We supply small drives to a large maker of classroom robot kits, who reopens our price every year. The kits need a micro servo of the 9 g class that turns endlessly and drives wheels and small turrets.

1. It turns endlessly both ways. A standard servo pulse sets speed and direction, and 1,500 µs means stop. It need not hold a position.
2. At 6 V it gives 170 rpm unloaded, 0.147 N m at stall and 0.049 N m rated, and draws 0.9 A at stall. It also runs on 4.8 V.
3. Pupils will block wheels. A short stall must do no harm.
4. The output carries the 20-tooth, 4.8 mm micro servo spline with a 2 mm screw, since our customer's wheels fit it. It must bear a 40 N thumb push.
5. An arm comes fitted, and carries 0.4 kg at 12.5 mm from the axis.
6. The body drops into a 23.5 × 12.7 mm panel cut-out and is held by two 2 mm screws 28 mm apart, driven from above. At most 17.5 mm lies below the panel's top face and 18 mm above it, arm included. The body is at most 13.5 mm wide, because servos stand side by side.
7. Mass is at most 10 g without the lead.
8. The lead is at least 220 mm long, with a three-way socket for 0.64 mm pins at 2.54 mm.
9. Pupils should see the gears turn. Use is indoors and dry.
10. A position-holding sister will follow. Keep room under the gears, on the output's axis, for a sensor 8 mm across and 4 mm high, so that most tooling is shared.
11. We need 300,000 a year. This is a cheap product, and cost decides between otherwise equal answers.
12. The maker is a moulder of small plastic parts. Its presses do not fill broad flat walls under 1 mm. Assembly is by hand, with no adjusting of gears.

The designer's answer:

Heights are from the underside of the case.

**What a blocked wheel does inside**

1. Stall sets the strength. The output wheel has a pitch radius of 4.5 mm, so its teeth carry 0.147 / 0.0045 = 33 N, or 35 N along the 20° line of action. The arm's load is smaller: 0.4 × 9.81 × 0.0125 = 0.049 N m, the rated torque. The thumb adds 40 N along the axis.

**Fitting 170:1 between two screws**

2. The motor stands upright beside the output. A lying motor would need a right-angle mesh, which has to be set along two axes, and nobody will adjust gears. A brushed motor is the cheap choice: 10 mm across, 8 mm over its flats and 12 mm long. The flats save 2 mm of body length and stop the can from turning.

3. The motor runs at 28,900 rpm, so the train needs 170:1. Three meshes would need 5.54 each. With a 10-tooth pinion of module 0.3, the last wheel would have 55 teeth and be at least 16.5 mm across, against 13.5 mm allowed. Four meshes do it: 47/9 × 47/13 × 36/12 × 30/10 = 170.

4. Four meshes in a row would put the output 23.6 mm from the motor. With half a wheel at one end and half a pinion at the other that makes 29.5 mm, over mounting screws 28 mm apart. I fold the train onto two lines 6.0 mm apart. Gears 1 and 3 turn on one, gear 2 and the output gear on the other. The output is then 11.6 mm from the motor.

5. At 0.9 per mesh the train passes about 65 per cent, so the motor must give 0.147 / (170 × 0.65) = 1.33 mN m. It can give at most 6 V / 3,026 rad/s × 0.9 A = 1.78 mN m, less its own friction.

**Plastic teeth that survive a stall**

6. The gears are acetal, which moulds complete with pinion and bore and runs on steel with a film of grease. Metal gears would be stronger but dearer. The motor's pinion is brass and comes fitted.

7. Modules and faces grow with the load: 0.2, 0.2, 0.25 and 0.3, on wheels 0.8, 1.0, 2.0 and 4.1 mm wide. I estimate 57 MPa at the last tooth roots at stall, against a yield of 65. A 3.5 mm face would give 57 × 4.1 / 3.5 = 67 MPa and fail. Pinions are shifted outwards and wheels inwards, which evens out their strength.

**Two thin shafts**

8. The output line is a 1.3 mm shaft that stands free from a 2.0 mm foot. The last mesh acts 5.65 mm above its shoulder: 35 × 5.65 = 198 N mm, or 917 MPa. That calls for hardened 420 stainless steel, good for about 1,400 MPa. The shaft would bend about 0.075 mm there. The output hub has 0.06 mm of radial play in the case roof, so the roof helps at stall.

9. The other line is a 1.0 mm pin. Standing free it would see 35 × 7.05 = 247 N mm, or 2,500 MPa, and bend. A socket in the top case holds its upper end, which brings it to about 700 MPa.

10. The output hub runs in a plain hole. At 170 rpm a 4.85 mm journal rubs at 0.04 m/s, which does not justify a ball bearing.

11. The thumb's push must not jam the train. The output gear's blind bore sits on the end of its shaft, 0.15 mm clear of gear 2. The shaft's limits of ±0.07 mm on end and shoulder can take 0.14 mm of that. The push gives 40 / 1.33 mm² = 30 MPa there. The shaft's foot stands on a moulded floor 1.1 mm thick.

**A case that opens on both sides**

12. One deck holds both shafts and the motor, with gears above and the motor and board below. A two-piece case would close one side before it could be loaded. I use three pieces in clear blue ABS (the transparent grade, MABS), clamped by four 1 × 20 mm screws that bite into the top piece. Broad flat walls are 1.0 to 1.2 mm so that they fill. Only curved or local areas are thinner, such as 0.9 mm round the tower, 0.85 mm beside the wheels and 0.5 mm at the seams' lips.

13. The shaft's boss hangs below the deck, in the sister's sensor room. Ribs moulded from boss to walls would fill that room for good. Instead, a separate black ABS ring is pressed onto the boss and between three ribs. It braces the boss against the side walls.

**Board and lead**

14. The board lies flat in the bottom, on two pegs. Its controller times the pulse and drives an H-bridge of 4 A MOSFETs. At 1,500 µs both low sides short the motor and stop it. The bought 250 mm lead is soldered under the board and leaves through a gap 1.0 mm high, which squeezes its 1.25 mm cores by a fifth and keeps a pull off the solder. The gap lies only 1.0 mm above the underside, between the cover's notch and a tongue on the middle case. With an exit at the seam, 5.2 mm up, the servo would measure √(22.9² + 6.2²) = 23.7 mm when tilted into a 1 mm panel, and the opening has 23.5.

15. A 0.05 Ω resistor between the H-bridge and ground lets the controller read the motor's current. If that stays above 0.6 A for 1 s, the controller switches the motor off until the pulse has been back at 1,500 µs. A stall draws 0.9 A, or 0.72 A on 4.8 V. The rated torque asks 0.89 mN m less of the motor than a stall, so it draws about 0.9 × (1 − 0.89 / 1.78) = 0.45 A. The resistor, 1.6 × 0.8 mm, sits on top of the board, which the lead's joints leave free.

**Making**

- Case pieces, ring and arm: injection moulded, with all features drawn in the opening direction.
- Gears: acetal, in three-plate moulds with three gates round the axis, so that they fill evenly. The gates are sunk 0.2 mm, and the deck has a groove under those of gear 1, so that torn stubs run clear.
- Bores that run on shafts are held to -0.03 / +0.035 mm. Cavities and core pins are recut to this after first shots.
- Pin and shaft: headed from wire, knurled, hardened and ground.
- Board: FR4, made in panels. Label: die-cut polyester, below the gears so that they stay in view.
- Bought: motor with pinion, lead with plug, screws.

**Assembly and service**

1. Press the pin and the shaft into the deck from above, then the ring and the motor from below.
2. Grease, then drop on gears 1, 2 and 3 and the output gear. The pinions' upper tooth ends are bevelled to lead the next gear in.
3. Lower the top case over spline and pin.
4. Press on the board, with lead and motor wires soldered to it. Hold the lead under the middle case's tongue, fit the cover so that its notch closes round both, and drive the four screws.
5. Apply the label, push on the arm and drive its screw.

To open a servo, take off the arm, cut the label at the lower seam and remove four screws. The arm can cover one mounting screw, so turn it aside first.

**Check against the brief**

| Need | Verdict |
|---|---|
| Endless turning, pulse control | Turning is met: there is no stop in the train. Pulse control is to be tested with the controller's firmware. Reversing at full speed draws a brief 1.7 A, which the host must supply |
| 170 rpm | 28,900 / 170 = 170 before the train's friction, so the output will fall short; the loss is to be tested and the motor wound faster to match, for the same 0.9 A at stall |
| 0.147 N m, short stall | To be tested. Teeth are near yield. The pin's socket sees up to 25 N on 0.65 mm², 38 MPa, and the shaft's seat up to 42 MPa, on ABS that yields at about 45. A wheel blocked at speed must also stop the rotor; that peak has to be worked out before release, and whatever would yield enlarged |
| 0.049 N m rated | Tooth stress is a third of stall; motor heat to be tested |
| 0.9 A | Met: the motor's rating |
| 4.8 V | Met: the board takes 4.8 to 6 V; speed falls to about 170 × 4.8 / 6 = 136 rpm |
| Spline, 40 N push | Met for strength: 30 MPa on the gear against 65, 26 MPa on the floor under the foot against 45. The shaft's limits leave only 0.01 mm of gear 2's clearance for errors in the gears' heights, so the clearance must be enlarged and those heights given limits |
| 0.4 kg on the arm | The arm is strong enough, at 3.9 N × 8 mm / 3.0 mm³ = 10 MPa by its innermost hole against 65, even if bent across its 1.8 mm thickness; the load equals the rated torque, so motor heat is to be tested here too |
| Cut-out, screws | Met for the body, 22.9 × 12.2 mm with label, and the screws, 28 mm apart. The lead is thicker than the gap at the end, so the servo must be tilted in, lead end first. The lead's top is 2.1 mm up, and a panel 3 mm thick takes 3.1 mm along the slant, so the servo then measures √(22.9² + 5.2²) = 23.48 mm across the 23.5 mm opening. The case's draft and rounded lower edge give about 0.1 mm more, which is all that tolerances may use. A 3 mm panel thus passes only if case and opening together stray by no more than that, and a thicker one does not take the servo with its lead: the customer's panel thickness must be asked |
| Below and above panel | Met: 15.8 and 16.3 mm, against 17.5 and 18 |
| Width 13.5 mm | Met: 12.2 mm |
| 10 g | 9 g expected; to be weighed |
| Lead | Met: 250 mm against 220, with three ways at 2.54 mm for 0.64 mm pins |
| Gears in view, dry indoor use | Met: the gears sit behind clear walls, above the panel. Dry rooms call for no seals |
| Sensor room | Partly met: the pocket is large enough, 8.6 mm across the axis and 4.9 mm high, but the sister needs new cores where the boss stands |
| 300,000 a year, cheap | Processes suit the volume; not costed, which must be done before release |
| Walls, hand assembly | Met for the case, whose broad flat walls are 1.0 mm or more, and no gear is adjusted. Gear 1's 0.8 mm disc is only 9.6 mm across and has three gates; its filling is to be tested |

There is no clutch, and the servo must not be left stalled. Pupils will do so all the same, and 6 × 0.9 = 5.4 W could then overheat the motor and burn a hand, which is why the controller switches it off after 1 s. A wheel blocked at low speed can stay under the 0.6 A limit, though, and still put up to 0.6² × 6.7 = 2.4 W into the motor. So can one blocked at full speed on 4.8 V, once the winding is about 50 K warmer and its resistance a fifth higher: it then draws 0.72 / 1.2 = 0.6 A, which is 4.8 × 0.6 = 2.9 W. Before release a heating test must settle the limit and the time allowed, for these cases and for a motor that is restarted again and again. With all tolerances against it, I estimate that a mesh can drop below one tooth pair in contact and run unevenly. The 0.095 mm position zone of the shaft's and the motor's seats, and if need be the bores' limits, must be narrowed until one pair always carries. Side load from a wheel goes into the roof hole and has yet to be tested.

design.py (build123d, millimetres) builds the pieces and their assembly, and ends with product, the parts list, where each made piece names the folder of its shop programs. Its other words: bodies: what moves as one, the first standing still; joins: how the copies of a body hold; joints: a tree, each at 0 in the pose drawn; couples: gears, screws, belts and cables; cables: drawn only; order: each copy with the way it comes from, and how far; show: about six seconds of the product at work; yearly: how many are made in a year; spec: the ratings, loads, sizes and flows of such a product; drives: what moves each axis; tools: tool points with their payload; tolerances: datums, sizes and fits that matter, by piece. Part 1 of 2:

FILE: design.py
"""Continuous-rotation micro servo, 9 g class: brushed motor, four spur meshes (170:1), three-piece case."""

from math import acos, cos, degrees, pi, radians, sin, tan

from build123d import *


# Heights are measured from the underside of the case; +x runs from the lead end to the motor end.
LENGTH, WIDTH, CORNER_R = 22.9, 12.1, 0.6
EDGE_R, ROOT_R, DRAFT = 0.3, 0.25, 0.6
WALL, THIN_WALL = 1.05, 0.9
FLOOR, LOWER_SEAM, UPPER_SEAM, DECK, TOWER_TOP = 1.1, 5.2, 15.8, 22.3, 26.5
GEAR_DECK = 14.6  # underside of the middle case's deck
LIP, LIP_H, LIP_LENGTH, LIP_WIDTH, LIP_PLAY, REBATE_H = 0.5, 0.6, 16.6, 5.6, 0.05, 0.65  # locating lips in both seams
RIB, RIB_STOCK = 1.2, 0.2  # ribs at their root, and how far those round the pivot body reach into its pocket
LEAD_IN, SHORT_LEAD_IN, STEEP, LIP_LEAD_ANGLE = 0.3, 0.2, 60, 35  # lead-ins are 45 degrees, or a STEEP cone where the face round a hole is narrow

# Gear train: module, pinion teeth and wheel teeth of each mesh, from the motor on
MESHES = [(0.2, 9, 47), (0.2, 13, 47), (0.25, 12, 36), (0.3, 10, 30)]
SHIFTS = [0.4, 0.2, 0.15, 0.15]  # each pinion is shifted out and its wheel in, until their teeth are equally strong
TIP_DIAMETERS = [(2.35, 9.6), (3.1, 9.65), (3.5, 9.35), (3.65, 9.4)]  # the moulded pinions keep a rim of 1.2 tooth depths round their bores
PRESSURE_ANGLE, TIP_CLEARANCE, BACKLASH = 20, 0.22, 0.03  # the clearance is in modules
PINION, WHEEL = 0, 1
CENTRES = [m * (small + large) / 2 for m, small, large in MESHES]
OUTPUT_X = -5.35
PIN_X = OUTPUT_X + CENTRES[3]
MOTOR_X = PIN_X + CENTRES[0]
WHEEL_FACES = [0.8, 1.0, 2.0, 4.1]
END_FLOAT, SLIP = 0.15, 0.1
RUNNING_PLAY = 0.04  # bores are moulded on ground core pins
GEAR_1_Z = 16.0
GEAR_2_Z = GEAR_1_Z + WHEEL_FACES[0] + 2 * END_FLOAT  # the wheels pass each other by twice the end float
GEAR_3_Z = GEAR_2_Z + WHEEL_FACES[1] + 2 * END_FLOAT
OUTPUT_Z = GEAR_3_Z + WHEEL_FACES[2] + 2 * END_FLOAT
STACK_TOP = OUTPUT_Z + WHEEL_FACES[3]
WEB, WEB_HUB_D, WEB_RIM_D, CORE_DRAFT = 1.0, 4.0, 6.8, 2  # dished faces of the thicker wheels
GEAR_GATES, GEAR_GATE_R, GEAR_DIMPLE_D, GEAR_DIMPLE_H = 3, 2.4, 1.3, 0.2  # gates in a ring, sunk in each gear's underside so that their stubs clear what lies below
STUB_GROOVE_W, STUB_GROOVE_H = 1.0, 0.2  # in the deck, under the gates of gear 1
PINION_Z, PINION_H, PINION_BORE, PINION_PRESS = 15.8, 2.0, 1.0, 0.012

# Shafts; both feet have a straight knurl that bites into its seat, and stand on the seat's floor
PIN_D, PIN_FOOT_D, PIN_Z, PIN_TOP, PIN_BOSS_D, PIN_PAD_D = 1.0, 1.1, 10.8, 26.0, 3.1, 2.4
PIN_END_ROOM = 0.2  # over the pin in its socket, so that the top case closes on the seam
SHAFT_D, SHAFT_FOOT_D, SHAFT_Z, SHAFT_TOP, SHAFT_ROOT_R = 1.3, 2.0, 10.0, 23.9, 0.15
PIN_KNURL, SHAFT_KNURL, FOOT_PRESS, SEAT_PRESS = 4.9, 5.5, 0.015, 0.03
PIVOT_D, PIVOT_FLAT, PIVOT_Z = 9.4, 4.3, 9.7
SHAFT_BOSS_D, PIVOT_BORE, PIVOT_SEAT_D, PIVOT_SEAT_TOP = 4.4, 4.8, 4.2, 12.0  # the shaft's boss and the pivot body's seat on it

# Top case
TOWER_D, LOBE_D, WAIST_R, SCALLOP_D, ROOF_RING_D, SOCKET_BOSS_D = 11.8, 5.8, 0.6, 10.4, 7.2, 2.4
CEILING, SCALLOP_END, BAY_X = 21.2, 3.0, 4.1  # the ceiling steps up over the motor pinion
EAR_SPAN, EAR_WIDTH, EAR_H, EAR_RIM, EAR_POCKET_H = 32.7, 11.8, 2.4, 1.1, 1.2
MOUNT_PITCH, MOUNT_D, MOUNT_SLOT = 28.0, 2.1, 1.1  # ears of the 9 g servo pattern, for 2 mm screws
GATE_X, GATE_DIMPLE_D, GATE_D, MARK_H = -1.3, 1.5, 0.8, 0.1
DECK_PAD_X, DECK_PAD_PITCH, DECK_PAD_D, EAR_PAD_PITCH, EAR_PAD_D = 7.8, 5.0, 2.8, 7.0, 1.6  # ejector pads
ROOF_PAD_PITCH, ROOF_PAD_D = 8.4, 0.9

# Screws
SCREW_D, SCREW_LENGTH, SCREW_HEAD_D, SCREW_HEAD_H = 1.0, 20.0, 1.9, 0.83
SCREW_PITCH_X, SCREW_PITCH_Y, SCREW_SEAT = 20.2, 9.4, 1.1
SCREW_HOLE, SCREW_PILOT, SCREW_BOSS_D, SCREW_RECESS_D, TIP_ROOM = 1.15, 0.8, 3.1, 2.3, 0.6
HORN_SCREW_D, HORN_SCREW_LENGTH, HORN_SCREW_HEAD_D, HORN_SCREW_HEAD_H = 2.0, 5.0, 3.8, 1.66
HORN_SCREW_HOLE, HORN_SCREW_PILOT = 2.2, 1.6

# Output: the 20-tooth, 4.8 mm micro servo spline
SPLINE_TEETH, SPLINE_D, SPLINE_ROOT_D, SPLINE_TOP, SPLINE_PLAY = 20, 4.8, 4.3, 29.7, 0.1
JOURNAL_D, JOURNAL_PLAY, JOURNAL_TOP = 4.85, 0.12, 26.6  # the pivot shaft centres the output gear; the journal takes side loads on the horn
HORN_Z, HORN_TOP, HORN_ARM_H, HORN_HUB_D = 27.0, 31.3, 1.8, 7.0
HORN_SPAN, HORN_WIDTH, HORN_TIP_D = 28.0, 7.8, 4.6
HORN_RECESS_D, HORN_SEAT, HORN_EDGE_R = 4.8, 30.4, 0.35
HORN_HOLES, HORN_HOLE_D, HORN_HOLE_FIRST, HORN_HOLE_PITCH = 5, 1.0, 4.5, 2.0
HORN_ANGLE = 40
PILOT_END = HORN_SEAT - HORN_SCREW_LENGTH - TIP_ROOM
REACH = HORN_HOLE_FIRST + (HORN_HOLES - 1) * HORN_HOLE_PITCH

# Motor: flat-sided 10 x 8 x 12 can with a 1 mm shaft
MOTOR_D, MOTOR_FLATS, MOTOR_LENGTH, MOTOR_CAP_H, MOTOR_SHAFT_D = 10.0, 8.0, 12.0, 0.9, 1.0
MOTOR_BOSS_D, MOTOR_BOSS_H, MOTOR_TAG_PITCH, MOTOR_TAG_H = 4.0, 0.8, 7.4, 1.3
MOTOR_SKIN, MOTOR_BORE, ROTOR_D, BUSH_PLAY, ROTOR_FLOAT = 0.4, 6.6, 6.2, 0.03, 0.1  # inside of the motor
STAKE_Z, STAKE_ANGLE, STAKE_W, STAKE_H, STAKE_DEPTH = 10.9, 22, 1.0, 0.7, 0.2  # dents that stop the magnets
MOTOR_Z = GEAR_DECK - MOTOR_LENGTH
CRADLE_X, CRADLE_Z, MOTOR_POST_PITCH, MOTOR_POST_W = 3.9, 8.0, 5.2, 2.4

# Board and wiring
BOARD_LENGTH, BOARD_WIDTH, BOARD_T, BOARD_X, BOARD_Z = 11.1, 9.6, 0.8, -4.6, 3.1
BOARD_TOP = BOARD_Z + BOARD_T
BOARD_RIB_X, BOARD_RIB_SPAN, BOARD_GRIP, BOARD_PLAY = -7.4, 10.6, 0.55, 0.25
PEG_X, PEG_PITCH, PEG_HOLE, PEG_PRESS, PEG_RIB_W, PEG_RIB_L = -0.15, 7.4, 0.9, 0.1, 1.5, 2.35
LEAD_PAD_X, MOTOR_PAD_X, MOTOR_PAD_Y, MOTOR_PAD_HOLE = -1.9, 1.4, 0.75, 0.7  # from the middle of the board; the lead's pads are on its underside
BOARD_NOTCH_X, BOARD_NOTCH_R = -SCREW_PITCH_X / 2 - BOARD_X, SCREW_BOSS_D / 2 + BOARD_PLAY
CORE_D, CORE_PITCH, MOTOR_WIRE_D, LOOP_TOP, LOOP_END_Y = 1.25, 1.27, 0.7, 9.0, 2.7
NOTCH_W, NOTCH_H, NOTCH_Z = 4.0, 1.0, 1.0  # squeezes the lead's insulation by a fifth, which keeps a pull off the pads; low, so that the tilted servo passes its panel
LEAD_Z = NOTCH_Z + NOTCH_H / 2

# Plug: JR servo type, three ways at 2.54 for 0.64 square pins
PLUG_PITCH, PLUG_LENGTH, PLUG_W, PLUG_T = 2.54, 14.3, 7.9, 2.8
PLUG_GRIP, PLUG_NOSE_W, PLUG_NOSE_T, PLUG_KEY, PLUG_FACE = 5.2, 7.7, 2.5, 0.45, 0.8
PLUG_CELL, PLUG_MOUTH, CONTACT_LENGTH, CONTACT_BOX, CONTACT_T, CONTACT_PLAY = 1.7, 1.0, 11.0, 4.0, 0.2, 0.06
PLUG_AT, PLUG_ANGLE = (-16.1, -18.6, PLUG_W / 2), -5.5

LABEL_W, LABEL_H, LABEL_T, LABEL_R, LABEL_Z = 20.0, 12.2, 0.1, 0.6, 9.1

# Limits of the gear train's fits, under and over the drawn size; cavities and core pins are recut to them after first shots
BORE_BAND, JOURNAL_BAND = [-0.03, 0.035], [-0.04, 0.04]
PUSH_SEAT_BAND, BOSS_BAND = [-0.045, SEAT_PRESS], [-0.025, 0.05]
SEAT_POSITION, SHAFT_LIMIT = 0.095, 0.07  # the zone of a seat's axis from the gear pin's; plus or minus on the shafts' lengths

ON_BASE = (Align.CENTER, Align.CENTER, Align.MIN)
HANGING = (Align.CENTER, Align.CENTER, Align.MAX)
SLOPE = tan(radians(DRAFT))


def level(z):
    return Plane.XY.offset(z)


def hanging(profile, z, depth, taper=DRAFT):
    """A profile extruded down from this height, with draft."""
    return Location((0, 0, z), (180, 0, 0)) * extrude(profile, depth, dir=(0, 0, 1), taper=taper, mode=Mode.PRIVATE)


def edges_at(builder, z):
    """The edges that lie level at this height."""
    return builder.edges().filter_by(lambda e: abs(e.bounding_box().min.Z - z) + e.bounding_box().size.Z < 1e-3)


def screw_places():
    return GridLocations(SCREW_PITCH_X, SCREW_PITCH_Y, 2, 2)


def led_in_hole(d, depth, angle=90, lead=LEAD_IN):
    """A hole with a lead-in of this depth and cone angle at its mouth."""
    return CounterSinkHole(d / 2, d / 2 + lead * tan(radians(angle / 2)), depth, angle)


def from_below(z):
    return Locations(Location((0, 0, z), (180, 0, 0)))


def room_outline(grow=0.0):
    """The inside of the case, round the four screw bosses."""
    with BuildSketch() as room:
        Rectangle(LENGTH - 2 * (WALL - grow), WIDTH - 2 * (WALL - grow))
        with screw_places():
            Circle(SCREW_BOSS_D / 2 - grow, mode=Mode.SUBTRACT)
    return room.sketch


def lip_outline(lower, play=0.0):
    """The outside of a seam's lips; with play, their rebate. The lower ones leave out the lead's end, the upper ones the scallops."""
    across = LENGTH - 2 * (WALL - LIP - play)
    side_start = -LIP_LENGTH / 2 if lower else SCALLOP_END
    with BuildSketch() as lips:
        with Locations(((side_start + LIP_LENGTH / 2) / 2, 0)):
            Rectangle(LIP_LENGTH / 2 - side_start + 2 * play, WIDTH - 2 * (WALL - LIP - play))
        with Locations((across / 4 if lower else 0, 0)):
            Rectangle(across / 2 if lower else across, LIP_WIDTH + 2 * play)
    return lips.sketch


def lips(lower):
    """A seam's lips, standing on z = 0 and still solid inside; their ends are bevelled."""
    straight = LIP_H - LEAD_IN
    with BuildPart() as lip:
        extrude(lip_outline(lower), straight, taper=DRAFT)
        extrude(lip.faces().sort_by(Axis.Z)[-1], LEAD_IN, taper=LIP_LEAD_ANGLE)
    return lip.part


def tower_outline(inset=0.0):
    """The tower and its lobe, blended at the waist."""
    with BuildSketch() as tower:
        with Locations((OUTPUT_X, 0)):
            Circle(TOWER_D / 2 - inset)
        with Locations((PIN_X, 0)):
            Circle(LOBE_D / 2 - inset)
        fillet(tower.vertices().filter_by(lambda v: abs(v.Y) > WALL), WAIST_R + inset)
    return tower.sketch


def motor_outline(grow=0.0):
    with BuildSketch() as can:
        Circle(MOTOR_D / 2 + grow)
        Rectangle(MOTOR_FLATS + 2 * grow, 2 * MOTOR_D, mode=Mode.INTERSECT)
    return can.sketch


def pivot_outline(inset=0.0):
    with BuildSketch() as body:
        Circle(PIVOT_D / 2 - inset)
        with Locations((PIVOT_FLAT - inset + PIVOT_D / 2, 0)):
            Rectangle(PIVOT_D, PIVOT_D, mode=Mode.SUBTRACT)
    return body.sketch


def polar(radius, angle):
    return Vector(radius, 0).rotate(Axis.Z, angle)


def tip_radius(mesh, gear):
    return TIP_DIAMETERS[mesh][gear] / 2


def root_radius(mesh, gear):
    return CENTRES[mesh] - tip_radius(mesh, 1 - gear) - TIP_CLEARANCE * MESHES[mesh][0]


def gear_outline(mesh, gear):
    """Involute spur teeth of a mesh's PINION or WHEEL, the first on +x; each root is one full radius."""
    module, teeth, shift = MESHES[mesh][0], MESHES[mesh][1 + gear], SHIFTS[mesh] * (1 if gear == PINION else -1)
    alpha, pitch = radians(PRESSURE_ANGLE), 360 / teeth
    base, root, tip = module * teeth / 2 * cos(alpha), root_radius(mesh, gear), tip_radius(mesh, gear)
    at_base = (pi / 2 + 2 * shift * tan(alpha) - BACKLASH / module / 2) / teeth + tan(alpha) - alpha

    def half_tooth(r):
        return at_base - tan(acos(base / r)) + acos(base / r)

    start = max(base, root)
    for _ in range(10):  # the flank starts where the root's radius runs into it
        half_gap = pi / teeth - half_tooth(start)
        slant = half_gap + acos(base / start)
        start = max(base, (root + start * sin(half_gap) * (1 - sin(slant)) / cos(slant)) / cos(half_gap))
    flank = [(r, degrees(half_tooth(r))) for r in (start + (tip - start) * t for t in (0, 0.1, 0.35, 0.65, 1))]
    foot, crest = flank[0][1], flank[-1][1]
    with BuildSketch() as outline:
        with BuildLine():
            for a in (k * pitch for k in range(teeth)):
                Spline([polar(r, a - half) for r, half in flank])
                ThreePointArc(polar(tip, a - crest), polar(tip, a), polar(tip, a + crest))
                Spline([polar(r, a + half) for r, half in flank])
                ThreePointArc(polar(start, a + foot), polar(root, a + pitch / 2), polar(start, a + pitch - foot))
        make_face()
    return outline.sketch


def tooth_bevel(root, tip, z):
    """The section that is turned off the upper ends of teeth, so that their mates slide down into mesh."""
    inner, outer = root - SLIP / 2, tip + SLIP / 2
    with BuildSketch(Plane.XZ) as bevel:
        Polygon((inner, z), (outer, z - LEAD_IN), (outer, z), align=None)
    return bevel.sketch


def spline_outline(play=0.0):
    """Serrations with flat crests and roots."""
    pitch, crest, root = 360 / SPLINE_TEETH, (SPLINE_D + play) / 2, (SPLINE_ROOT_D + play) / 2
    tooth = [(root, -0.4), (crest, -0.12), (crest, 0.12), (root, 0.4)]
    with BuildSketch() as spline:
        Polygon(*[polar(r, (k + part) * pitch) for k in range(SPLINE_TEETH) for r, part in tooth], align=None)
    return spline.sketch


def horn_outline():
    """Two arms that taper from the hub to round tips."""
    tip_x, hub_r, tip_r = (HORN_SPAN - HORN_TIP_D) / 2, HORN_WIDTH / 2, HORN_TIP_D / 2
    lean = degrees(acos((hub_r - tip_r) / tip_x))
    with BuildSketch() as arms:
        with BuildLine():
            for a in (0, 180):
                tip = polar(tip_x, a)
                Line(polar(hub_r, a - lean), tip + polar(tip_r, a - lean))
                ThreePointArc(tip + polar(tip_r, a - lean), tip + polar(tip_r, a), tip + polar(tip_r, a + lean))
                Line(tip + polar(tip_r, a + lean), polar(hub_r, a + lean))
                ThreePointArc(polar(hub_r, a + lean), polar(hub_r, a + 90), polar(hub_r, a + 180 - lean))
        make_face()
    return arms.sketch


def lead_notch():
    """The room of the lead, and of the tongue that clamps it, in the cover's end wall; its mouth is flared."""
    half = [(NOTCH_W / 2, NOTCH_Z), (NOTCH_W / 2 + (LOWER_SEAM - NOTCH_Z) * SLOPE, LOWER_SEAM - LEAD_IN), (NOTCH_W / 2 + LEAD_IN, LOWER_SEAM)]
    with BuildPart() as notch:
        with BuildSketch(Plane.YZ.offset(-LENGTH / 2)):
            Polygon(*half, *[(-y, z) for y, z in reversed(half)], align=None)
        extrude(amount=3 * WALL, both=True)
    return notch.part


def side_places(x, pitch):
    return Locations((x, pitch / 2), (x, -pitch / 2))


def make_bottom_cover():
    with BuildPart() as cover:
        with BuildSketch(mode=Mode.PRIVATE) as outside:
            RectangleRounded(LENGTH, WIDTH, CORNER_R)
        add(hanging(outside.sketch, LOWER_SEAM, LOWER_SEAM))
        # the screw heads sit in open corners
        with BuildSketch(), GridLocations(SCREW_PITCH_X - SCREW_RECESS_D + WIDTH, SCREW_PITCH_Y - SCREW_RECESS_D + WIDTH, 2, 2):
            RectangleRounded(WIDTH, WIDTH, SCREW_RECESS_D / 2)
        extrude(amount=SCREW_SEAT, taper=DRAFT, mode=Mode.SUBTRACT)
        fillet(edges_at(cover, 0), EDGE_R)
        add(hanging(room_outline(), LOWER_SEAM, LOWER_SEAM - FLOOR), mode=Mode.SUBTRACT)
        fillet(cover.faces().sort_by_distance((0, 0, FLOOR))[0].edges(), EDGE_R)
        # room for the motor's end, rebate for the lips, notch for the lead
        add(hanging(Pos(MOTOR_X, 0) * motor_outline(SLIP / 2), LOWER_SEAM, LOWER_SEAM - MOTOR_Z + 2 * END_FLOAT), mode=Mode.SUBTRACT)
        add(hanging(lip_outline(lower=True, play=LIP_PLAY), LOWER_SEAM, REBATE_H), mode=Mode.SUBTRACT)
        add(lead_notch(), mode=Mode.SUBTRACT)
        # the mouth and the rebate's floor are bevelled, and lead the board and the motor in
        add(hanging(room_outline(LEAD_IN), LOWER_SEAM, LEAD_IN + SLIP, taper=45), mode=Mode.SUBTRACT)
        add(hanging(lip_outline(lower=True, play=LEAD_IN - LIP), LOWER_SEAM - REBATE_H, LEAD_IN + SLIP, taper=45), mode=Mode.SUBTRACT)
        # ledges that keep the board on its pegs
        with BuildSketch(level(FLOOR)):
            for x in (BOARD_RIB_X, PEG_X):
                with side_places(x, BOARD_WIDTH):
                    Rectangle(RIB, 2 * BOARD_GRIP)
        extrude(amount=BOARD_Z - END_FLOAT - FLOOR, taper=DRAFT)
        # posts that keep the motor from backing out of its seat
        with BuildSketch(level(FLOOR)):
            with Locations((MOTOR_X, 0)), GridLocations(MOTOR_POST_PITCH, 0, 2, 1):
                Rectangle(RIB, MOTOR_POST_W)
        extrude(amount=MOTOR_Z - END_FLOAT - FLOOR, taper=DRAFT)
        # screw holes
        with screw_places(), from_below(SCREW_SEAT):
            led_in_hole(SCREW_HOLE, LOWER_SEAM, STEEP)
    return cover.part


def make_middle_case():
    height, deck, foot, seat = (z - LOWER_SEAM for z in (UPPER_SEAM, GEAR_DECK, BOARD_TOP, PIVOT_SEAT_TOP))
    lean = (deck - foot) * SLOPE
    with BuildPart() as case:
        with BuildSketch():
            RectangleRounded(LENGTH, WIDTH, CORNER_R)
        extrude(amount=height, taper=DRAFT)
        add(lips(lower=True), rotation=(180, 0, 0))
        extrude(level(-LIP_H) * room_outline(), deck + LIP_H, taper=DRAFT, mode=Mode.SUBTRACT)
        fillet(edges_at(case, deck), ROOT_R)
        with Locations((0, 0, height)):
            add(lips(lower=False))
            Box(LENGTH - 2 * WALL, WIDTH - 2 * WALL, LIP_H, align=ON_BASE, mode=Mode.SUBTRACT)
        # cross wall, boss of the gear pin, and ribs round the pivot body
        with BuildSketch(mode=Mode.PRIVATE) as cross_wall, Locations((MOTOR_X - (MOTOR_FLATS + RIB + SLIP) / 2, 0)):
            Rectangle(RIB, WIDTH - WALL)
        with BuildSketch(mode=Mode.PRIVATE) as boss_and_ribs:
            with Locations((PIN_X, 0)):
                Circle(PIN_BOSS_D / 2)
            with Locations((OUTPUT_X, 0)), PolarLocations((PIVOT_D + RIB) / 2 - RIB_STOCK, 3, 90, 270):
                Rectangle(RIB, RIB)
        for feature in (cross_wall, boss_and_ribs):
            add(hanging(feature.sketch, deck, GEAR_DECK - PIVOT_Z))
        # ribs that cradle the motor
        with BuildSketch(mode=Mode.PRIVATE) as cradle, side_places(CRADLE_X, WIDTH - 3 * WALL):
            Rectangle(RIB, 1.5 * RIB)
        add(hanging(cradle.sketch, deck, GEAR_DECK - CRADLE_Z))
        # the board lies under four ribs, whose feet reach into the cover
        with BuildSketch(mode=Mode.PRIVATE) as ribs:
            for x, width, depth in ((BOARD_RIB_X, RIB, 2 * BOARD_GRIP), (PEG_X, PEG_RIB_W, PEG_RIB_L)):
                with side_places(x, BOARD_RIB_SPAN - depth):
                    Rectangle(width, depth)
        add(hanging(ribs.sketch, deck, deck + LIP_H))
        with BuildSketch(mode=Mode.PRIVATE) as feet:
            with side_places(BOARD_RIB_X, BOARD_WIDTH - LEAD_IN):
                Rectangle(RIB - EDGE_R, BOARD_GRIP)
            with side_places(PEG_X, PEG_PITCH + LEAD_IN):
                Rectangle(RIB, PEG_RIB_W + SLIP)
        add(hanging(feet.sketch, -LIP_H, -foot - LIP_H))
        # two pegs, whose corners crush in its holes, locate it and hold it there until the cover is on
        with BuildSketch(level(foot)), side_places(PEG_X, PEG_PITCH):
            RegularPolygon((PEG_HOLE + PEG_PRESS) / 2, 8)
        extrude(amount=-BOARD_T - LEAD_IN)
        chamfer(case.edges().group_by(Axis.Z)[0], LEAD_IN)
        # the motor and the pivot body slide up between the ribs, which close in on them towards the deck and grip the body
        extrude(Pos(MOTOR_X, 0, foot) * motor_outline(lean), deck - foot, taper=DRAFT, mode=Mode.SUBTRACT)
        extrude(Pos(OUTPUT_X, 0, foot) * pivot_outline(SEAT_PRESS / 2 - lean), deck - foot, taper=DRAFT, mode=Mode.SUBTRACT)
        # boss of the pivot shaft, which ends in a straight seat for the pivot body
        with BuildSketch(mode=Mode.PRIVATE) as shaft_boss, Locations((OUTPUT_X, 0)):
            Circle(SHAFT_BOSS_D / 2)
        add(hanging(shaft_boss.sketch, deck, deck - seat))
        with Locations((OUTPUT_X, 0, seat)):
            Cylinder(PIVOT_SEAT_D / 2, PIVOT_SEAT_TOP - SHAFT_Z + FLOOR, align=HANGING)
        chamfer(edges_at(case, SHAFT_Z - FLOOR - LOWER_SEAM), LEAD_IN)
        fillet(edges_at(case, deck).filter_by(lambda e: abs(e.length - pi * SHAFT_BOSS_D) < SLIP), ROOT_R)
        # groove in which the gate stubs of gear 1 run clear
        with BuildSketch(level(height)), Locations((PIN_X, 0)):
            Circle(GEAR_GATE_R + STUB_GROOVE_W / 2)
            Circle(GEAR_GATE_R - STUB_GROOVE_W / 2, mode=Mode.SUBTRACT)
        extrude(amount=-STUB_GROOVE_H, mode=Mode.SUBTRACT)
        # thrust pad and seat of the gear pin
        with Locations((PIN_X, 0, height)):
            Cylinder(PIN_PAD_D / 2, GEAR_1_Z - UPPER_SEAM, align=ON_BASE)
        with Locations((PIN_X, 0, GEAR_1_Z - LOWER_SEAM)):
            led_in_hole(PIN_FOOT_D - FOOT_PRESS, GEAR_1_Z - PIN_Z)
        # seats of the pivot shaft, led in from above, and of the motor's boss, led in from below
        with Locations((OUTPUT_X, 0, height)):
            led_in_hole(SHAFT_FOOT_D - FOOT_PRESS, UPPER_SEAM - SHAFT_Z, STEEP)
        with Locations((MOTOR_X, 0)), from_below(deck):
            led_in_hole(MOTOR_BOSS_D - SEAT_PRESS, height - deck)
        # tongue that fills the cover's notch down to the lead and clamps it
        with BuildSketch(mode=Mode.PRIVATE) as tongue, Locations(((WALL - LENGTH) / 2, 0)):
            Rectangle(WALL - LIP_PLAY, NOTCH_W - 2 * SLIP)
        add(hanging(tongue.sketch, 0, LOWER_SEAM - NOTCH_Z - NOTCH_H))
        # screw holes, drafted from both ends and led in from below
        with BuildSketch(mode=Mode.PRIVATE) as holes, screw_places():
            Circle(SCREW_HOLE / 2)
        extrude(holes.sketch, height / 2, taper=DRAFT, mode=Mode.SUBTRACT)
        add(hanging(holes.sketch, height, height / 2), mode=Mode.SUBTRACT)
        with screw_places():
            Cone(SCREW_HOLE / 2 + LEAD_IN / 2, SCREW_HOLE / 2 - LEAD_IN / 2, 2 * LEAD_IN, align=ON_BASE, mode=Mode.SUBTRACT)
    return case.part


def make_top_case():
    deck, ceiling, top, thrust = (z - UPPER_SEAM for z in (DECK, CEILING, TOWER_TOP, STACK_TOP + END_FLOAT))
    roof = top - WALL
    with BuildPart() as case:
        with BuildSketch():
            RectangleRounded(EAR_SPAN, EAR_WIDTH, CORNER_R)
        extrude(amount=EAR_H, taper=DRAFT)
        fillet(case.edges().group_by(Axis.Z)[-1], EDGE_R)
        with BuildSketch():
            RectangleRounded(LENGTH, WIDTH, CORNER_R)
        extrude(amount=deck, taper=DRAFT)
        fillet(case.edges().group_by(Axis.Z)[-1], EDGE_R)
        extrude(level(ceiling) * tower_outline(), top - ceiling, taper=DRAFT)
        fillet(case.edges().group_by(Axis.Z)[-1], EDGE_R)
        # gear chamber
        extrude(room_outline(), ceiling, taper=DRAFT, mode=Mode.SUBTRACT)
        extrude(level(ceiling) * tower_outline(THIN_WALL), roof - ceiling, taper=DRAFT, mode=Mode.SUBTRACT)
        fillet(edges_at(case, roof), ROOT_R)
        with BuildSketch():  # the side walls are scalloped round the wheels
            with Locations((OUTPUT_X, 0), (PIN_X, 0)):
                Circle(SCALLOP_D / 2)
        extrude(amount=ceiling, taper=DRAFT, mode=Mode.SUBTRACT)
        extrude(lip_outline(lower=False, play=LIP_PLAY), REBATE_H, taper=DRAFT, mode=Mode.SUBTRACT)
        with BuildSketch(level(ceiling)):
            bay_end = (SCREW_PITCH_X - SCREW_BOSS_D) / 2 + WALL / 2
            with Locations(((BAY_X + bay_end) / 2, 0)):
                RectangleRounded(bay_end - BAY_X, SCREW_PITCH_Y - 2 * WALL, EDGE_R)
            with Locations((DECK_PAD_X, 0)), GridLocations(0, DECK_PAD_PITCH, 1, 2):
                Circle(DECK_PAD_D / 2, mode=Mode.SUBTRACT)
        extrude(amount=MARK_H, mode=Mode.SUBTRACT)
        # bearing of the output hub and socket of the gear pin
        with BuildSketch(mode=Mode.PRIVATE) as bosses:
            with Locations((OUTPUT_X, 0)):
                Circle(ROOF_RING_D / 2)
            with Locations((PIN_X, 0)):
                Circle(SOCKET_BOSS_D / 2)
        add(hanging(bosses.sketch, roof, roof - thrust))
        with Locations((OUTPUT_X, 0)), from_below(thrust):
            led_in_hole(JOURNAL_D + JOURNAL_PLAY, top - thrust)
        with Locations((PIN_X, 0)), from_below(thrust):  # the pin's point gives half of this lead-in, so that the socket keeps its length
            led_in_hole(PIN_D + RUNNING_PLAY, PIN_TOP + PIN_END_ROOM - UPPER_SEAM - thrust, lead=SHORT_LEAD_IN)
        with Locations((OUTPUT_X, 0, roof)), GridLocations(0, ROOF_PAD_PITCH, 1, 2):
            Cylinder(ROOF_PAD_D / 2, MARK_H, align=HANGING)
        # ears: cored from below, with slotted holes
        with BuildSketch():
            pocket = (EAR_SPAN - LENGTH) / 2 - EAR_RIM
            with GridLocations(LENGTH + pocket, 0, 2, 1):
                Rectangle(pocket, EAR_WIDTH - 2 * EAR_RIM)
            with GridLocations(EAR_SPAN, 0, 2, 1):
                SlotCenterToCenter(EAR_SPAN - MOUNT_PITCH, MOUNT_D + 2 * EAR_RIM, mode=Mode.SUBTRACT)
            Rectangle(EAR_SPAN, MOUNT_D, mode=Mode.SUBTRACT)
        extrude(amount=EAR_POCKET_H, taper=DRAFT, mode=Mode.SUBTRACT)
        with Locations((0, 0, EAR_POCKET_H)), GridLocations(LENGTH + pocket, EAR_PAD_PITCH, 2, 2):
            Cylinder(EAR_PAD_D / 2, MARK_H, align=HANGING)
        with BuildSketch(mode=Mode.PRIVATE) as slots:
            with GridLocations(MOUNT_PITCH, 0, 2, 1):
                Circle(MOUNT_D / 2)
            with GridLocations(EAR_SPAN, 0, 2, 1):
                Rectangle(EAR_SPAN - MOUNT_PITCH, MOUNT_SLOT)
        add(hanging(slots.sketch, EAR_H, EAR_H), mode=Mode.SUBTRACT)
        # pilots of the case screws
        with screw_places(), from_below(0):
            led_in_hole(SCREW_PILOT, SCREW_SEAT + SCREW_LENGTH + TIP_ROOM - UPPER_SEAM, STEEP)
        # dimple round the gate
        with BuildSketch(level(top)):
            with Locations((GATE_X, 0)):
                Circle(GATE_DIMPLE_D / 2)
                Circle(GATE_D / 2, mode=Mode.SUBTRACT)
        extrude(amount=-MARK_H, mode=Mode.SUBTRACT)
    return case.part


def gear_gate_places():
    return PolarLocations(GEAR_GATE_R, GEAR_GATES)


def compound_gear(mesh, height, shaft, mouth_angle=90):
    """The wheel of one mesh under the pinion of the next; it runs loose on its shaft and carries no thrust."""
    face = WHEEL_FACES[mesh]
    with BuildPart() as gear:
        extrude(gear_outline(mesh, WHEEL), face)
        if face > WEB:
            with BuildSketch(mode=Mode.PRIVATE) as dish:
                Circle(WEB_RIM_D / 2)
                Circle(WEB_HUB_D / 2, mode=Mode.SUBTRACT)
            add(hanging(dish.sketch, face, face - WEB, taper=10), mode=Mode.SUBTRACT)
            fillet(edges_at(gear, WEB), ROOT_R)
        with gear_gate_places():
            Cylinder(GEAR_DIMPLE_D / 2, GEAR_DIMPLE_H, align=ON_BASE, mode=Mode.SUBTRACT)
        extrude(level(face) * gear_outline(mesh + 1, PINION), height - face)
        revolve(tooth_bevel(root_radius(mesh + 1, PINION), tip_radius(mesh + 1, PINION), height), Axis.Z, mode=Mode.SUBTRACT)
        with from_below(0):
            led_in_hole(shaft + RUNNING_PLAY, height, mouth_angle)
    return gear.part


def make_gear_1():
    return compound_gear(0, GEAR_3_Z - GEAR_1_Z, PIN_D)


def make_gear_2():
    return compound_gear(1, OUTPUT_Z - END_FLOAT - GEAR_2_Z, SHAFT_D, STEEP)


def make_gear_3():
    return compound_gear(2, STACK_TOP - GEAR_3_Z, PIN_D)


def make_output_gear():
    """Its bore is blind and sits on the pivot shaft's whole end, flat and cone, clear of gear 2: a push of 40 N on the horn gives 30 MPa there."""
    face = WHEEL_FACES[3]
    journal, top, seat = (z - OUTPUT_Z for z in (JOURNAL_TOP, SPLINE_TOP, SHAFT_TOP))
    hub, rim, point = SHAFT_D / 2 + WALL, root_radius(3, WHEEL) - WALL, LEAD_IN + RUNNING_PLAY / 2
    with BuildPart() as gear:
        extrude(gear_outline(3, WHEEL), face)
        Cylinder(JOURNAL_D / 2, journal, align=ON_BASE)
        fillet(edges_at(gear, face).sort_by(SortBy.LENGTH)[-1], ROOT_R)
        extrude(level(journal) * spline_outline(), top - journal)
        revolve(tooth_bevel(SPLINE_ROOT_D / 2, SPLINE_D / 2, top), Axis.Z, mode=Mode.SUBTRACT)
        # cored from below between three spokes, which take the gates
        with BuildSketch(Plane.XZ) as core, Locations(((hub + rim) / 2, 0)):
            Trapezoid(rim - hub, face - WEB, 90 - CORE_DRAFT, align=(Align.CENTER, Align.MIN))
            fillet(core.vertices().group_by(Axis.Y)[-1], ROOT_R)
        revolve(axis=Axis.Z, mode=Mode.SUBTRACT)
        with BuildSketch(level(GEAR_DIMPLE_H)), gear_gate_places():
            Rectangle(rim - hub + WALL, WEB)
        extrude(amount=face - WEB, taper=-DRAFT)
        with Locations((0, 0, top)):
            led_in_hole(HORN_SCREW_PILOT, SPLINE_TOP - PILOT_END)
        with from_below(0):
            led_in_hole(SHAFT_D + RUNNING_PLAY, seat - point)
        with Locations((0, 0, seat)):
            Cone((SHAFT_D + RUNNING_PLAY) / 2, SHAFT_D / 2 - LEAD_IN, point, align=HANGING, mode=Mode.SUBTRACT)
    return gear.part


def make_motor_pinion():
    with BuildPart() as pinion:
        extrude(gear_outline(0, PINION), PINION_H)
        revolve(tooth_bevel(root_radius(0, PINION), tip_radius(0, PINION), PINION_H), Axis.Z, mode=Mode.SUBTRACT)
        Hole(PINION_BORE / 2)
    return pinion.part


def stepped_shaft(d, length, foot_d, foot_length, point=LEAD_IN):
    """A ground journal on a foot of the wire's size, pointed at both ends; the foot's knurl is drawn at its mean diameter"""
    with BuildPart() as shaft:
        Cylinder(d / 2, length, align=ON_BASE)
        Cylinder(foot_d / 2, foot_length, align=ON_BASE)
        chamfer(edges_at(shaft, 0), LEAD_IN)
        chamfer(edges_at(shaft, length), point)
    return shaft.part


def make_gear_pin():
    return stepped_shaft(PIN_D, PIN_TOP - PIN_Z, PIN_FOOT_D, PIN_KNURL, SHORT_LEAD_IN)


def make_pivot_shaft():
    """Gear 2 stands on the shoulder and the output gear on the end."""
    shoulder = GEAR_2_Z - SHAFT_Z
    with BuildPart() as shaft:
        add(stepped_shaft(SHAFT_D, SHAFT_TOP - SHAFT_Z, SHAFT_FOOT_D, shoulder))
        fillet(edges_at(shaft, shoulder).sort_by(SortBy.RADIUS)[0], SHAFT_ROOT_R)
    return shaft.part


def make_pivot_body():
    """Stands where a positioning servo has its potentiometer, and braces the shaft's boss against the case's ribs; the flat clocks it."""
    height, seat = GEAR_DECK - PIVOT_Z, PIVOT_SEAT_TOP - SLIP - PIVOT_Z
    with BuildPart() as body:
        extrude(pivot_outline(-height * SLOPE), height, taper=DRAFT)
        chamfer(body.edges().group_by(Axis.Z)[-1], LEAD_IN)
        with Locations((0, 0, height)):
            Cone(PIVOT_BORE / 2 - (height - seat) * SLOPE, PIVOT_BORE / 2, height - seat, align=HANGING, mode=Mode.SUBTRACT)
        chamfer(body.faces().sort_by(Axis.Z)[-1].inner_wires().edges(), LEAD_IN)
        with Locations((0, 0, seat)):
            led_in_hole(PIVOT_SEAT_D - SEAT_PRESS, seat, STEEP)
    return body.part


def make_horn():
    top, arm = HORN_TOP - HORN_Z, HORN_TOP - HORN_Z - HORN_ARM_H
    with BuildPart() as horn:
        extrude(level(arm) * horn_outline(), HORN_ARM_H)
        fillet(horn.edges().filter_by(Plane.XY), HORN_EDGE_R)
        with Locations((0, 0, arm)):
            Cone(HORN_HUB_D / 2 - arm * SLOPE, HORN_HUB_D / 2, arm, align=HANGING)
        fillet(horn.edges().group_by(Axis.Z)[0], SHORT_LEAD_IN)
        extrude(spline_outline(SPLINE_PLAY), SPLINE_TOP - HORN_Z, mode=Mode.SUBTRACT)
        Cone(SPLINE_D / 2 + SPLINE_PLAY, SPLINE_ROOT_D / 2 - SPLINE_PLAY, 2 * SHORT_LEAD_IN, align=ON_BASE, mode=Mode.SUBTRACT)
        with Locations((0, 0, top)):
            CounterBoreHole(HORN_SCREW_HOLE / 2, HORN_RECESS_D / 2, HORN_TOP - HORN_SEAT)
        with GridLocations(HORN_HOLE_FIRST + REACH, 0, 2, 1), GridLocations(HORN_HOLE_PITCH, 0, HORN_HOLES, 1):
            Hole(HORN_HOLE_D / 2)
    return horn.part


def make_control_board():
    with BuildPart() as board:
        with BuildSketch():
            Rectangle(BOARD_LENGTH, BOARD_WIDTH)
            with Locations((BOARD_NOTCH_X, 0)), GridLocations(0, SCREW_PITCH_Y, 1, 2):
                Circle(BOARD_NOTCH_R, mode=Mode.SUBTRACT)
            with Locations((MOTOR_PAD_X, 0)), GridLocations(0, 2 * MOTOR_PAD_Y, 1, 2):
                Circle(MOTOR_PAD_HOLE / 2, mode=Mode.SUBTRACT)
            with side_places(PEG_X - BOARD_X, PEG_PITCH):
                Circle(PEG_HOLE / 2, mode=Mode.SUBTRACT)
        extrude(amount=BOARD_T)
    return board.part


def make_label():
    with BuildPart() as label:
        with BuildSketch():
            RectangleRounded(LABEL_W, LABEL_H, LABEL_R)
        extrude(amount=LABEL_T)
    return label.part


def tapping_screw(d, length, head_d, head_h):
    """Pan head with a cross recess; the thread is plain."""
    with BuildPart() as screw:
        with BuildSketch(Plane.XZ):
            with BuildLine():
                Polyline((0.34 * head_d, head_h), (0, head_h), (0, -length), (0.1 * d, -length), (d / 2, 0.8 * d - length), (d / 2, 0), (head_d / 2, 0), (head_d / 2, head_h / 2))
                TangentArc((head_d / 2, head_h / 2), (0.34 * head_d, head_h), tangent=(0, 1))
            make_face()
        revolve(axis=Axis.Z)
        for across in (Plane.XZ, Plane.YZ):
            with BuildSketch(across):
                Polygon((-0.3 * head_d, head_h), (-0.08 * head_d, head_h / 4), (0.08 * head_d, head_h / 4), (0.3 * head_d, head_h), align=None)
            extrude(amount=0.18 * d, both=True, mode=Mode.SUBTRACT)
    return screw.part


def make_case_screw():
    return tapping_screw(SCREW_D, SCREW_LENGTH, SCREW_HEAD_D, SCREW_HEAD_H)


def make_horn_screw():
    return tapping_screw(HORN_SCREW_D, HORN_SCREW_LENGTH, HORN_SCREW_HEAD_D, HORN_SCREW_HEAD_H)


def make_motor_can():
    """Drawn can with its two curved magnets and the front bush."""
    with BuildPart() as can:
        extrude(level(MOTOR_CAP_H) * motor_outline(), MOTOR_LENGTH - MOTOR_CAP_H)
        fillet(can.edges().group_by(Axis.Z)[-1], EDGE_R)
        extrude(motor_outline(-MOTOR_SKIN), MOTOR_LENGTH - MOTOR_SKIN, mode=Mode.SUBTRACT)
        with BuildSketch(level(4.0)):
            add(motor_outline(-MOTOR_SKIN))
            Circle(MOTOR_BORE / 2, mode=Mode.SUBTRACT)
            Rectangle(MOTOR_D, 2.4, mode=Mode.SUBTRACT)
        extrude(amount=6.5)
        with Locations((0, 0, MOTOR_LENGTH)):
            Cylinder(MOTOR_BOSS_D / 2, MOTOR_BOSS_H, align=ON_BASE)
        Hole((MOTOR_SHAFT_D + BUSH_PLAY) / 2)
        with Locations((0, 0, MOTOR_CAP_H)):  # notches for the end cap's keys
            Box(1.4, MOTOR_D, 1.1, align=ON_BASE, mode=Mode.SUBTRACT)
        with Locations((0, 0, STAKE_Z)):
            for side in (1, -1):
                with PolarLocations(MOTOR_D / 2, 2, 90 + side * STAKE_ANGLE):
                    Box(2 * STAKE_DEPTH, STAKE_W, STAKE_H, mode=Mode.SUBTRACT)
    return can.part


def make_motor_end_cap():
    with BuildPart() as cap:
        extrude(motor_outline(), MOTOR_CAP_H)
        chamfer(cap.edges().group_by(Axis.Z)[0], LEAD_IN)
        with BuildSketch(level(MOTOR_CAP_H)):
            add(motor_outline())
            Rectangle(1.4, MOTOR_D, mode=Mode.INTERSECT)
            add(motor_outline(-MOTOR_SKIN))
        extrude(amount=1.1)
        Cylinder(1.8, 0.6, align=HANGING)
        Cylinder((MOTOR_SHAFT_D + BUSH_PLAY) / 2, MOTOR_LENGTH, align=ON_BASE, mode=Mode.SUBTRACT)
        with GridLocations(0, MOTOR_TAG_PITCH, 1, 2):
            Box(1.2, CONTACT_T, MOTOR_CAP_H, align=ON_BASE, mode=Mode.SUBTRACT)
    return cap.part


def make_motor_tag():
    with BuildPart() as tag:
        with Locations((0, 0, MOTOR_CAP_H)):
            Box(1.2, CONTACT_T, MOTOR_CAP_H + MOTOR_TAG_H, align=HANGING)
        fillet(tag.edges().filter_by(Axis.Y).group_by(Axis.Z)[0], EDGE_R)
    return tag.part


def make_motor_rotor():
    """Shaft, commutator, and three wound poles."""
    with BuildPart() as rotor:
        Cylinder(MOTOR_SHAFT_D / 2, PINION_Z + PINION_H - MOTOR_Z, align=ON_BASE)
        with Locations((0, 0, PINION_Z - MOTOR_Z)):  # straight knurl under the pinion
            Cylinder((MOTOR_SHAFT_D + PINION_PRESS) / 2, PINION_H, align=ON_BASE)
        with Locations((0, 0, 2.1)):
            Cylinder(0.9, MOTOR_LENGTH - MOTOR_SKIN - ROTOR_FLOAT - 2.1, align=ON_BASE)
        with BuildSketch(level(4.8)):
            Circle(ROTOR_D / 2)
            with PolarLocations(ROTOR_D / 2, 3, 60):
                Rectangle(3.6, 0.7, mode=Mode.SUBTRACT)
        extrude(amount=5.0)
        with Locations((0, 0, 7.3)), PolarLocations(1.6, 3):
            Box(1.5, 2.2, 7.0)
    return rotor.part


def plug_cells():
    return GridLocations(0, PLUG_PITCH, 1, 3)


def make_plug_housing():
    """The lead enters at z = 0; the latches face +x and the key chamfers -x."""
    with BuildPart() as plug:
        with BuildSketch(level(PLUG_GRIP)) as nose:
            Rectangle(PLUG_NOSE_T, PLUG_NOSE_W)
            chamfer(nose.vertices().group_by(Axis.X)[0], PLUG_KEY)
        extrude(amount=PLUG_LENGTH - PLUG_GRIP)
        chamfer(plug.edges().group_by(Axis.Z)[-1], SHORT_LEAD_IN)
        Box(PLUG_T, PLUG_W, PLUG_GRIP, align=ON_BASE)
        with plug_cells():
            Box(PLUG_CELL, PLUG_CELL, PLUG_LENGTH - PLUG_FACE, align=ON_BASE, mode=Mode.SUBTRACT)
        with BuildSketch(level(PLUG_LENGTH - PLUG_FACE)), plug_cells():
            Rectangle(PLUG_MOUTH, PLUG_MOUTH)
        extrude(amount=PLUG_FACE, taper=-20, mode=Mode.SUBTRACT)
        # windows round the latches
        latch_tip = PLUG_LENGTH - PLUG_FACE - CONTACT_BOX
        with Locations((PLUG_T / 2, 0, PLUG_GRIP + 1)), plug_cells():
            Box(PLUG_T - PLUG_CELL, PLUG_CELL, latch_tip - PLUG_GRIP + 1, align=ON_BASE, mode=Mode.SUBTRACT)
        with BuildSketch(Plane.XZ):
            Polygon((PLUG_CELL / 2, PLUG_GRIP), (PLUG_NOSE_T / 2, PLUG_GRIP), (PLUG_NOSE_T / 2, latch_tip), (0.4, latch_tip), (PLUG_CELL / 2, latch_tip - 1.5), align=None)
        latch = extrude(amount=PLUG_MOUTH / 2, both=True, mode=Mode.PRIVATE)
        with plug_cells():
            add(latch)
        with Locations(Location((-PLUG_T / 2, 0, PLUG_GRIP / 2), (0, 90, 0))):
            Cylinder(0.6, 2 * MARK_H, mode=Mode.SUBTRACT)
    return plug.part


def make_socket_contact():
    """Crimp barrel, open channel and box socket."""
    side = PLUG_CELL - CONTACT_PLAY
    with BuildPart() as contact:
        with BuildSketch():
            RectangleRounded(side, side, EDGE_R)
            Rectangle(side - 2 * CONTACT_T, side - 2 * CONTACT_T, mode=Mode.SUBTRACT)
        extrude(amount=CONTACT_LENGTH)
        with Locations((side / 2, 0, CONTACT_LENGTH - CONTACT_BOX)):
            Box(side, side, 3.5, align=HANGING, mode=Mode.SUBTRACT)
        with Locations((0, 0, CONTACT_LENGTH - 1)), GridLocations(0, side - 0.5, 1, 2):  # leaves that grip the pin
            Box(0.8, 0.5, 2.0, align=HANGING)
    return contact.part


def meshing(angle, teeth, mate_teeth, toward):
    """The angle at which a mate that lies in the direction `toward` meshes with a gear standing at `angle`."""
    return toward + 180 + (180 - (angle - toward) * teeth) / mate_teeth


GEAR_3_ANGLE = meshing(HORN_ANGLE, MESHES[3][2], MESHES[3][1], 0)
GEAR_2_ANGLE = meshing(GEAR_3_ANGLE, MESHES[2][2], MESHES[2][1], 180)
GEAR_1_ANGLE = meshing(GEAR_2_ANGLE, MESHES[1][2], MESHES[1][1], 0)
PINION_ANGLE = meshing(GEAR_1_ANGLE, MESHES[0][2], MESHES[0][1], 0)
PLUG_PLACE = Location(Plane(PLUG_AT, x_dir=polar(1, PLUG_ANGLE + 90), z_dir=polar(1, PLUG_ANGLE)))
CONTACT_Z = PLUG_LENGTH - PLUG_FACE - CONTACT_LENGTH

COIL = [(-15.3, -1.1, 1.9, 50), (-17.9, -4.5, 2.5, 90), (-17.3, -8.8, 3.2, 100), (-12.5, -11.3, 3.9, 90), (-3.6, -11.7, 4.3, 80),
        (6.1, -10.5, 4.3, 75), (13.2, -7.3, 4.3, 80), (16.1, -1.8, 4.3, 95), (13.2, 5.9, 4.3, 105), (3.5, 12.2, 4.3, 100),
        (-9.5, 12.2, 4.3, 90), (-18.7, 2.8, 4.3, 90), (-20.7, -5.9, 4.3, 95), (-15.9, -12.9, 4.3, 95), (-6.9, -15.5, 4.3, 85),
        (4.2, -15.9, 4.3, 80), (12.8, -12.6, 4.3, 75), (17.6, -6.0, 4.3, 85), (18.0, 2.7, 4.3, 100), (11.7, 11.0, 4.3, 105),
        (-1.0, 16.6, 4.3, 95), (-14.0, 13.6, 4.3, 85), (-23.0, 2.5, 4.3, 80), (-25.9, -7.5, 4.3, 100), (-23.2, -14.9, 4.2, 115)]


def lead_core(side):
    """One core from its pad to its contact: side 1 is ground, 0 supply, -1 signal."""
    inside = [Vector(x, 0, z) for x, z in ((BOARD_X + LEAD_PAD_X, BOARD_Z - CORE_D / 2), (WALL - LENGTH / 2, LEAD_Z), (-LENGTH / 2, LEAD_Z))]
    spine = [*inside, *(Vector(x, y, z) for x, y, z, _ in COIL), Vector(PLUG_AT)]
    points = [(p + Vector(0, side * CORE_PITCH), Vector(-1, 0)) for p in inside]
    for before, here, after, (*_, twist) in zip(spine[2:], spine[3:], spine[4:], COIL):
        way = ((here - before).normalized() + (after - here).normalized()).normalized()
        across = way.cross(Vector(0, 0, 1)).normalized().rotate(Axis((0, 0, 0), way), -twist)
        points.append((here + across * side * CORE_PITCH, way))
    points += [((PLUG_PLACE * Pos(0, side * PLUG_PITCH, z)).position, polar(1, PLUG_ANGLE)) for z in (0, CONTACT_Z + 2)]
    return [["case", list(p), list(way)] for p, way in points]

def motor_wire(side):
    """From its hole in the board, in a loop over the board's end, and under the motor to its tag."""
    pad = Vector(BOARD_X + MOTOR_PAD_X, side * MOTOR_PAD_Y, BOARD_TOP)
    tag = Vector(MOTOR_X, side * MOTOR_TAG_PITCH / 2, MOTOR_Z - MOTOR_TAG_H + MOTOR_WIRE_D / 2)
    drop = Vector(BOARD_X + BOARD_LENGTH / 2 + MOTOR_WIRE_D * 0.75, tag.Y, BOARD_TOP + MOTOR_WIRE_D / 2)
    span = Vector(drop.X - pad.X, side * LOOP_END_Y - pad.Y)
    rise = Vector(pad.X, pad.Y, LOOP_TOP - span.length / 2)
    points = [(pad, (0, 0, 1)), (rise, (0, 0, 1)), (rise + span / 2 + (0, 0, span.length / 2), span), (rise + span, (0, 0, -1)), (drop, (0, 0, -1)),
              (Vector(drop.X + drop.Z - tag.Z, tag.Y, tag.Z), (1, 0, 0)), (tag, (1, 0, 0))]
    return [["case", list(p), list(Vector(way).normalized())] for p, way in points]


def fit(x, z, d, band, **more):
    """The limits of a round face whose axis stands on the long centre plane."""
    return {"at": [x - d / 2, 0, z], "size": band, **more}


def shaft_limits(foot_d, *faces):
    """The limits of a shaft's end and shoulder, each given by a radius and a height, from the foot that it stands on."""
    return {"datums": [[foot_d / 5, 0, 0]], "features": [{"at": [r, 0, z], "place": SHAFT_LIMIT} for r, z in faces]}


if __name__ == "__main__":
    case_screw, motor_tag, socket_contact = make_case_screw(), make_motor_tag(), make_socket_contact()
    assembly = Compound(children=[
        Location((0, 0, LOWER_SEAM)) * make_middle_case(),  # Middle case-1
        Location((0, 0, UPPER_SEAM)) * make_top_case(),  # Top case-1
        Location((0, 0, 0)) * make_bottom_cover(),  # Bottom cover-1
        *[place * Location((0, 0, SCREW_SEAT), (180, 0, 0)) * case_screw for place in screw_places()],  # Case screw
        Location((PIN_X, 0, PIN_Z)) * make_gear_pin(),  # Gear pin-1
        Location((OUTPUT_X, 0, PIVOT_Z)) * make_pivot_body(),  # Pivot body-1
        Location((OUTPUT_X, 0, SHAFT_Z)) * make_pivot_shaft(),  # Pivot shaft-1
        Location((MOTOR_X, 0, MOTOR_Z)) * make_motor_can(),  # Motor can-1
        Location((MOTOR_X, 0, MOTOR_Z)) * make_motor_end_cap(),  # Motor end cap-1
        *[Location((MOTOR_X, side * MOTOR_TAG_PITCH / 2, MOTOR_Z)) * motor_tag for side in (1, -1)],  # Motor tag
        Location((MOTOR_X, 0, MOTOR_Z), PINION_ANGLE) * make_motor_rotor(),  # Motor rotor-1
        Location((MOTOR_X, 0, PINION_Z), PINION_ANGLE) * make_motor_pinion(),  # Motor pinion-1
        Location((PIN_X, 0, GEAR_1_Z), GEAR_1_ANGLE) * make_gear_1(),  # Gear 1-1
        Location((OUTPUT_X, 0, GEAR_2_Z), GEAR_2_ANGLE) * make_gear_2(),  # Gear 2-1
        Location((PIN_X, 0, GEAR_3_Z), GEAR_3_ANGLE) * make_gear_3(),  # Gear 3-1
        Location((OUTPUT_X, 0, OUTPUT_Z), HORN_ANGLE) * make_output_gear(),  # Output gear-1
        Location((OUTPUT_X, 0, HORN_Z), HORN_ANGLE) * make_horn(),  # Horn-1
        Location((OUTPUT_X, 0, HORN_SEAT), HORN_ANGLE) * make_horn_screw(),  # Horn screw-1
        Location((BOARD_X, 0, BOARD_Z)) * make_control_board(),  # Control board-1
        Location((0, (LABEL_Z - LOWER_SEAM) * SLOPE - WIDTH / 2, LABEL_Z), (90 - DRAFT, 0, 0)) * make_label(),  # Label-1
        PLUG_PLACE * make_plug_housing(),  # Plug housing-1
        *[PLUG_PLACE * Location((0, side * PLUG_PITCH, CONTACT_Z)) * socket_contact for side in (1, 0, -1)],  # Socket contact
    ])

MOTOR = "brushed DC motor M10, 10 x 8 x 12, 6 V, 0.9 A stall, 28900 rpm, with brass pinion m 0.2 z 9 fitted"
PLUG = "servo lead 250 mm with JR power and signal connector, 3 ways at 2.54, 6 V 3 A"
CASE_FINISH = "clear #1f48e0 plastic"
UP, DOWN = [0, 0, 1], [0, 0, -1]
MOTOR_PARTS = ["Motor can-1", "Motor end cap-1", "Motor tag-1", "Motor tag-2", "Motor rotor-1", "Motor pinion-1"]
CONTACTS = [f"Socket contact-{k}" for k in (1, 2, 3)]
PIN_SEAT = fit(PIN_X, GEAR_DECK - LOWER_SEAM, PIN_FOOT_D - FOOT_PRESS, BORE_BAND)
SHAFT_SEAT = fit(OUTPUT_X, GEAR_DECK - LOWER_SEAM, SHAFT_FOOT_D - FOOT_PRESS, BORE_BAND, position=SEAT_POSITION)
MOTOR_SEAT = fit(MOTOR_X, GEAR_DECK + MOTOR_BOSS_H - LOWER_SEAM, MOTOR_BOSS_D - SEAT_PRESS, PUSH_SEAT_BAND, position=SEAT_POSITION)

product = {
    "name": "Continuous-rotation micro servo",
    "yearly": 300000,
    "pieces": {
        # the case is the transparent grade of ABS (MABS)
        "Middle case": {"folder": "middle_case", "material": "ABS", "finish": CASE_FINISH},
        "Top case": {"folder": "top_case", "material": "ABS", "finish": CASE_FINISH},
        "Bottom cover": {"folder": "bottom_cover", "material": "ABS", "finish": CASE_FINISH},
        "Gear pin": {"folder": "gear_pin", "material": "stainless steel 420", "finish": "stainless steel"},
        "Pivot body": {"folder": "pivot_body", "material": "ABS", "finish": "black plastic"},
        # hardened, since it stands free of the deck under the last mesh's 35 N at stall
        "Pivot shaft": {"folder": "pivot_shaft", "material": "stainless steel 420", "finish": "stainless steel"},
        "Gear 1": {"folder": "gear_1", "material": "acetal (POM)", "finish": "white plastic"},
        "Gear 2": {"folder": "gear_2", "material": "acetal (POM)", "finish": "white plastic"},
        "Gear 3": {"folder": "gear_3", "material": "acetal (POM)", "finish": "white plastic"},
        "Output gear": {"folder": "output_gear", "material": "acetal (POM)", "finish": "white plastic"},
        "Horn": {"folder": "horn", "material": "acetal (POM)", "finish": "white plastic"},
        "Control board": {"folder": "control_board", "material": "FR4", "finish": "green plastic"},
        "Label": {"folder": "label", "material": "PET", "finish": "#b4b4bc plastic"},
        "Case screw": {"bought": "TAPPING 1x20", "finish": "nickel"},
        "Horn screw": {"bought": "TAPPING 2x5", "finish": "nickel"},
        "Motor can": {"bought": MOTOR, "material": "steel", "finish": "zinc steel", "grams": 1.9},
        "Motor end cap": {"bought": MOTOR, "material": "PA6", "finish": "black plastic", "grams": 0.15},
        "Motor tag": {"bought": MOTOR, "material": "brass", "finish": "tin", "grams": 0.004},
        "Motor rotor": {"bought": MOTOR, "material": "steel", "finish": "copper", "grams": 1.0},
        "Motor pinion": {"bought": MOTOR, "material": "brass", "finish": "brass", "grams": 0.035},  # a stock pinion, pressed on by the motor's maker
        "Plug housing": {"bought": PLUG, "material": "PA6", "finish": "#2c2c30 plastic", "grams": 0.2},
        "Socket contact": {"bought": PLUG, "material": "phosphor bronze", "finish": "tin", "grams": 0.07},
    },
    "bodies": {
        "case": ["Middle case-1"],
        "output": ["Output gear-1", "Horn-1", "Horn screw-1"],
        "gear 3": ["Gear 3-1"],
        "gear 2": ["Gear 2-1"],
        "gear 1": ["Gear 1-1"],
        "rotor": ["Motor rotor-1", "Motor pinion-1"],
    },
    "joins": [
        ["Gear pin-1", "Middle case-1", "press"],
        ["Pivot shaft-1", "Middle case-1", "press"],
        ["Pivot body-1", "Middle case-1", "press"],
        ["Control board-1", "Middle case-1", "press"],  # a light fit on the two pegs; the cover's ledges keep it there
        ["Motor can-1", "Middle case-1", "press"],  # a push fit that only centres it: the flats take the torque, the cover's posts keep it in
        ["Motor pinion-1", "Motor rotor-1", "press"],
        ["Label-1", "Middle case-1", "glue"],  # its lower edge sticks to the bottom cover too
    ],
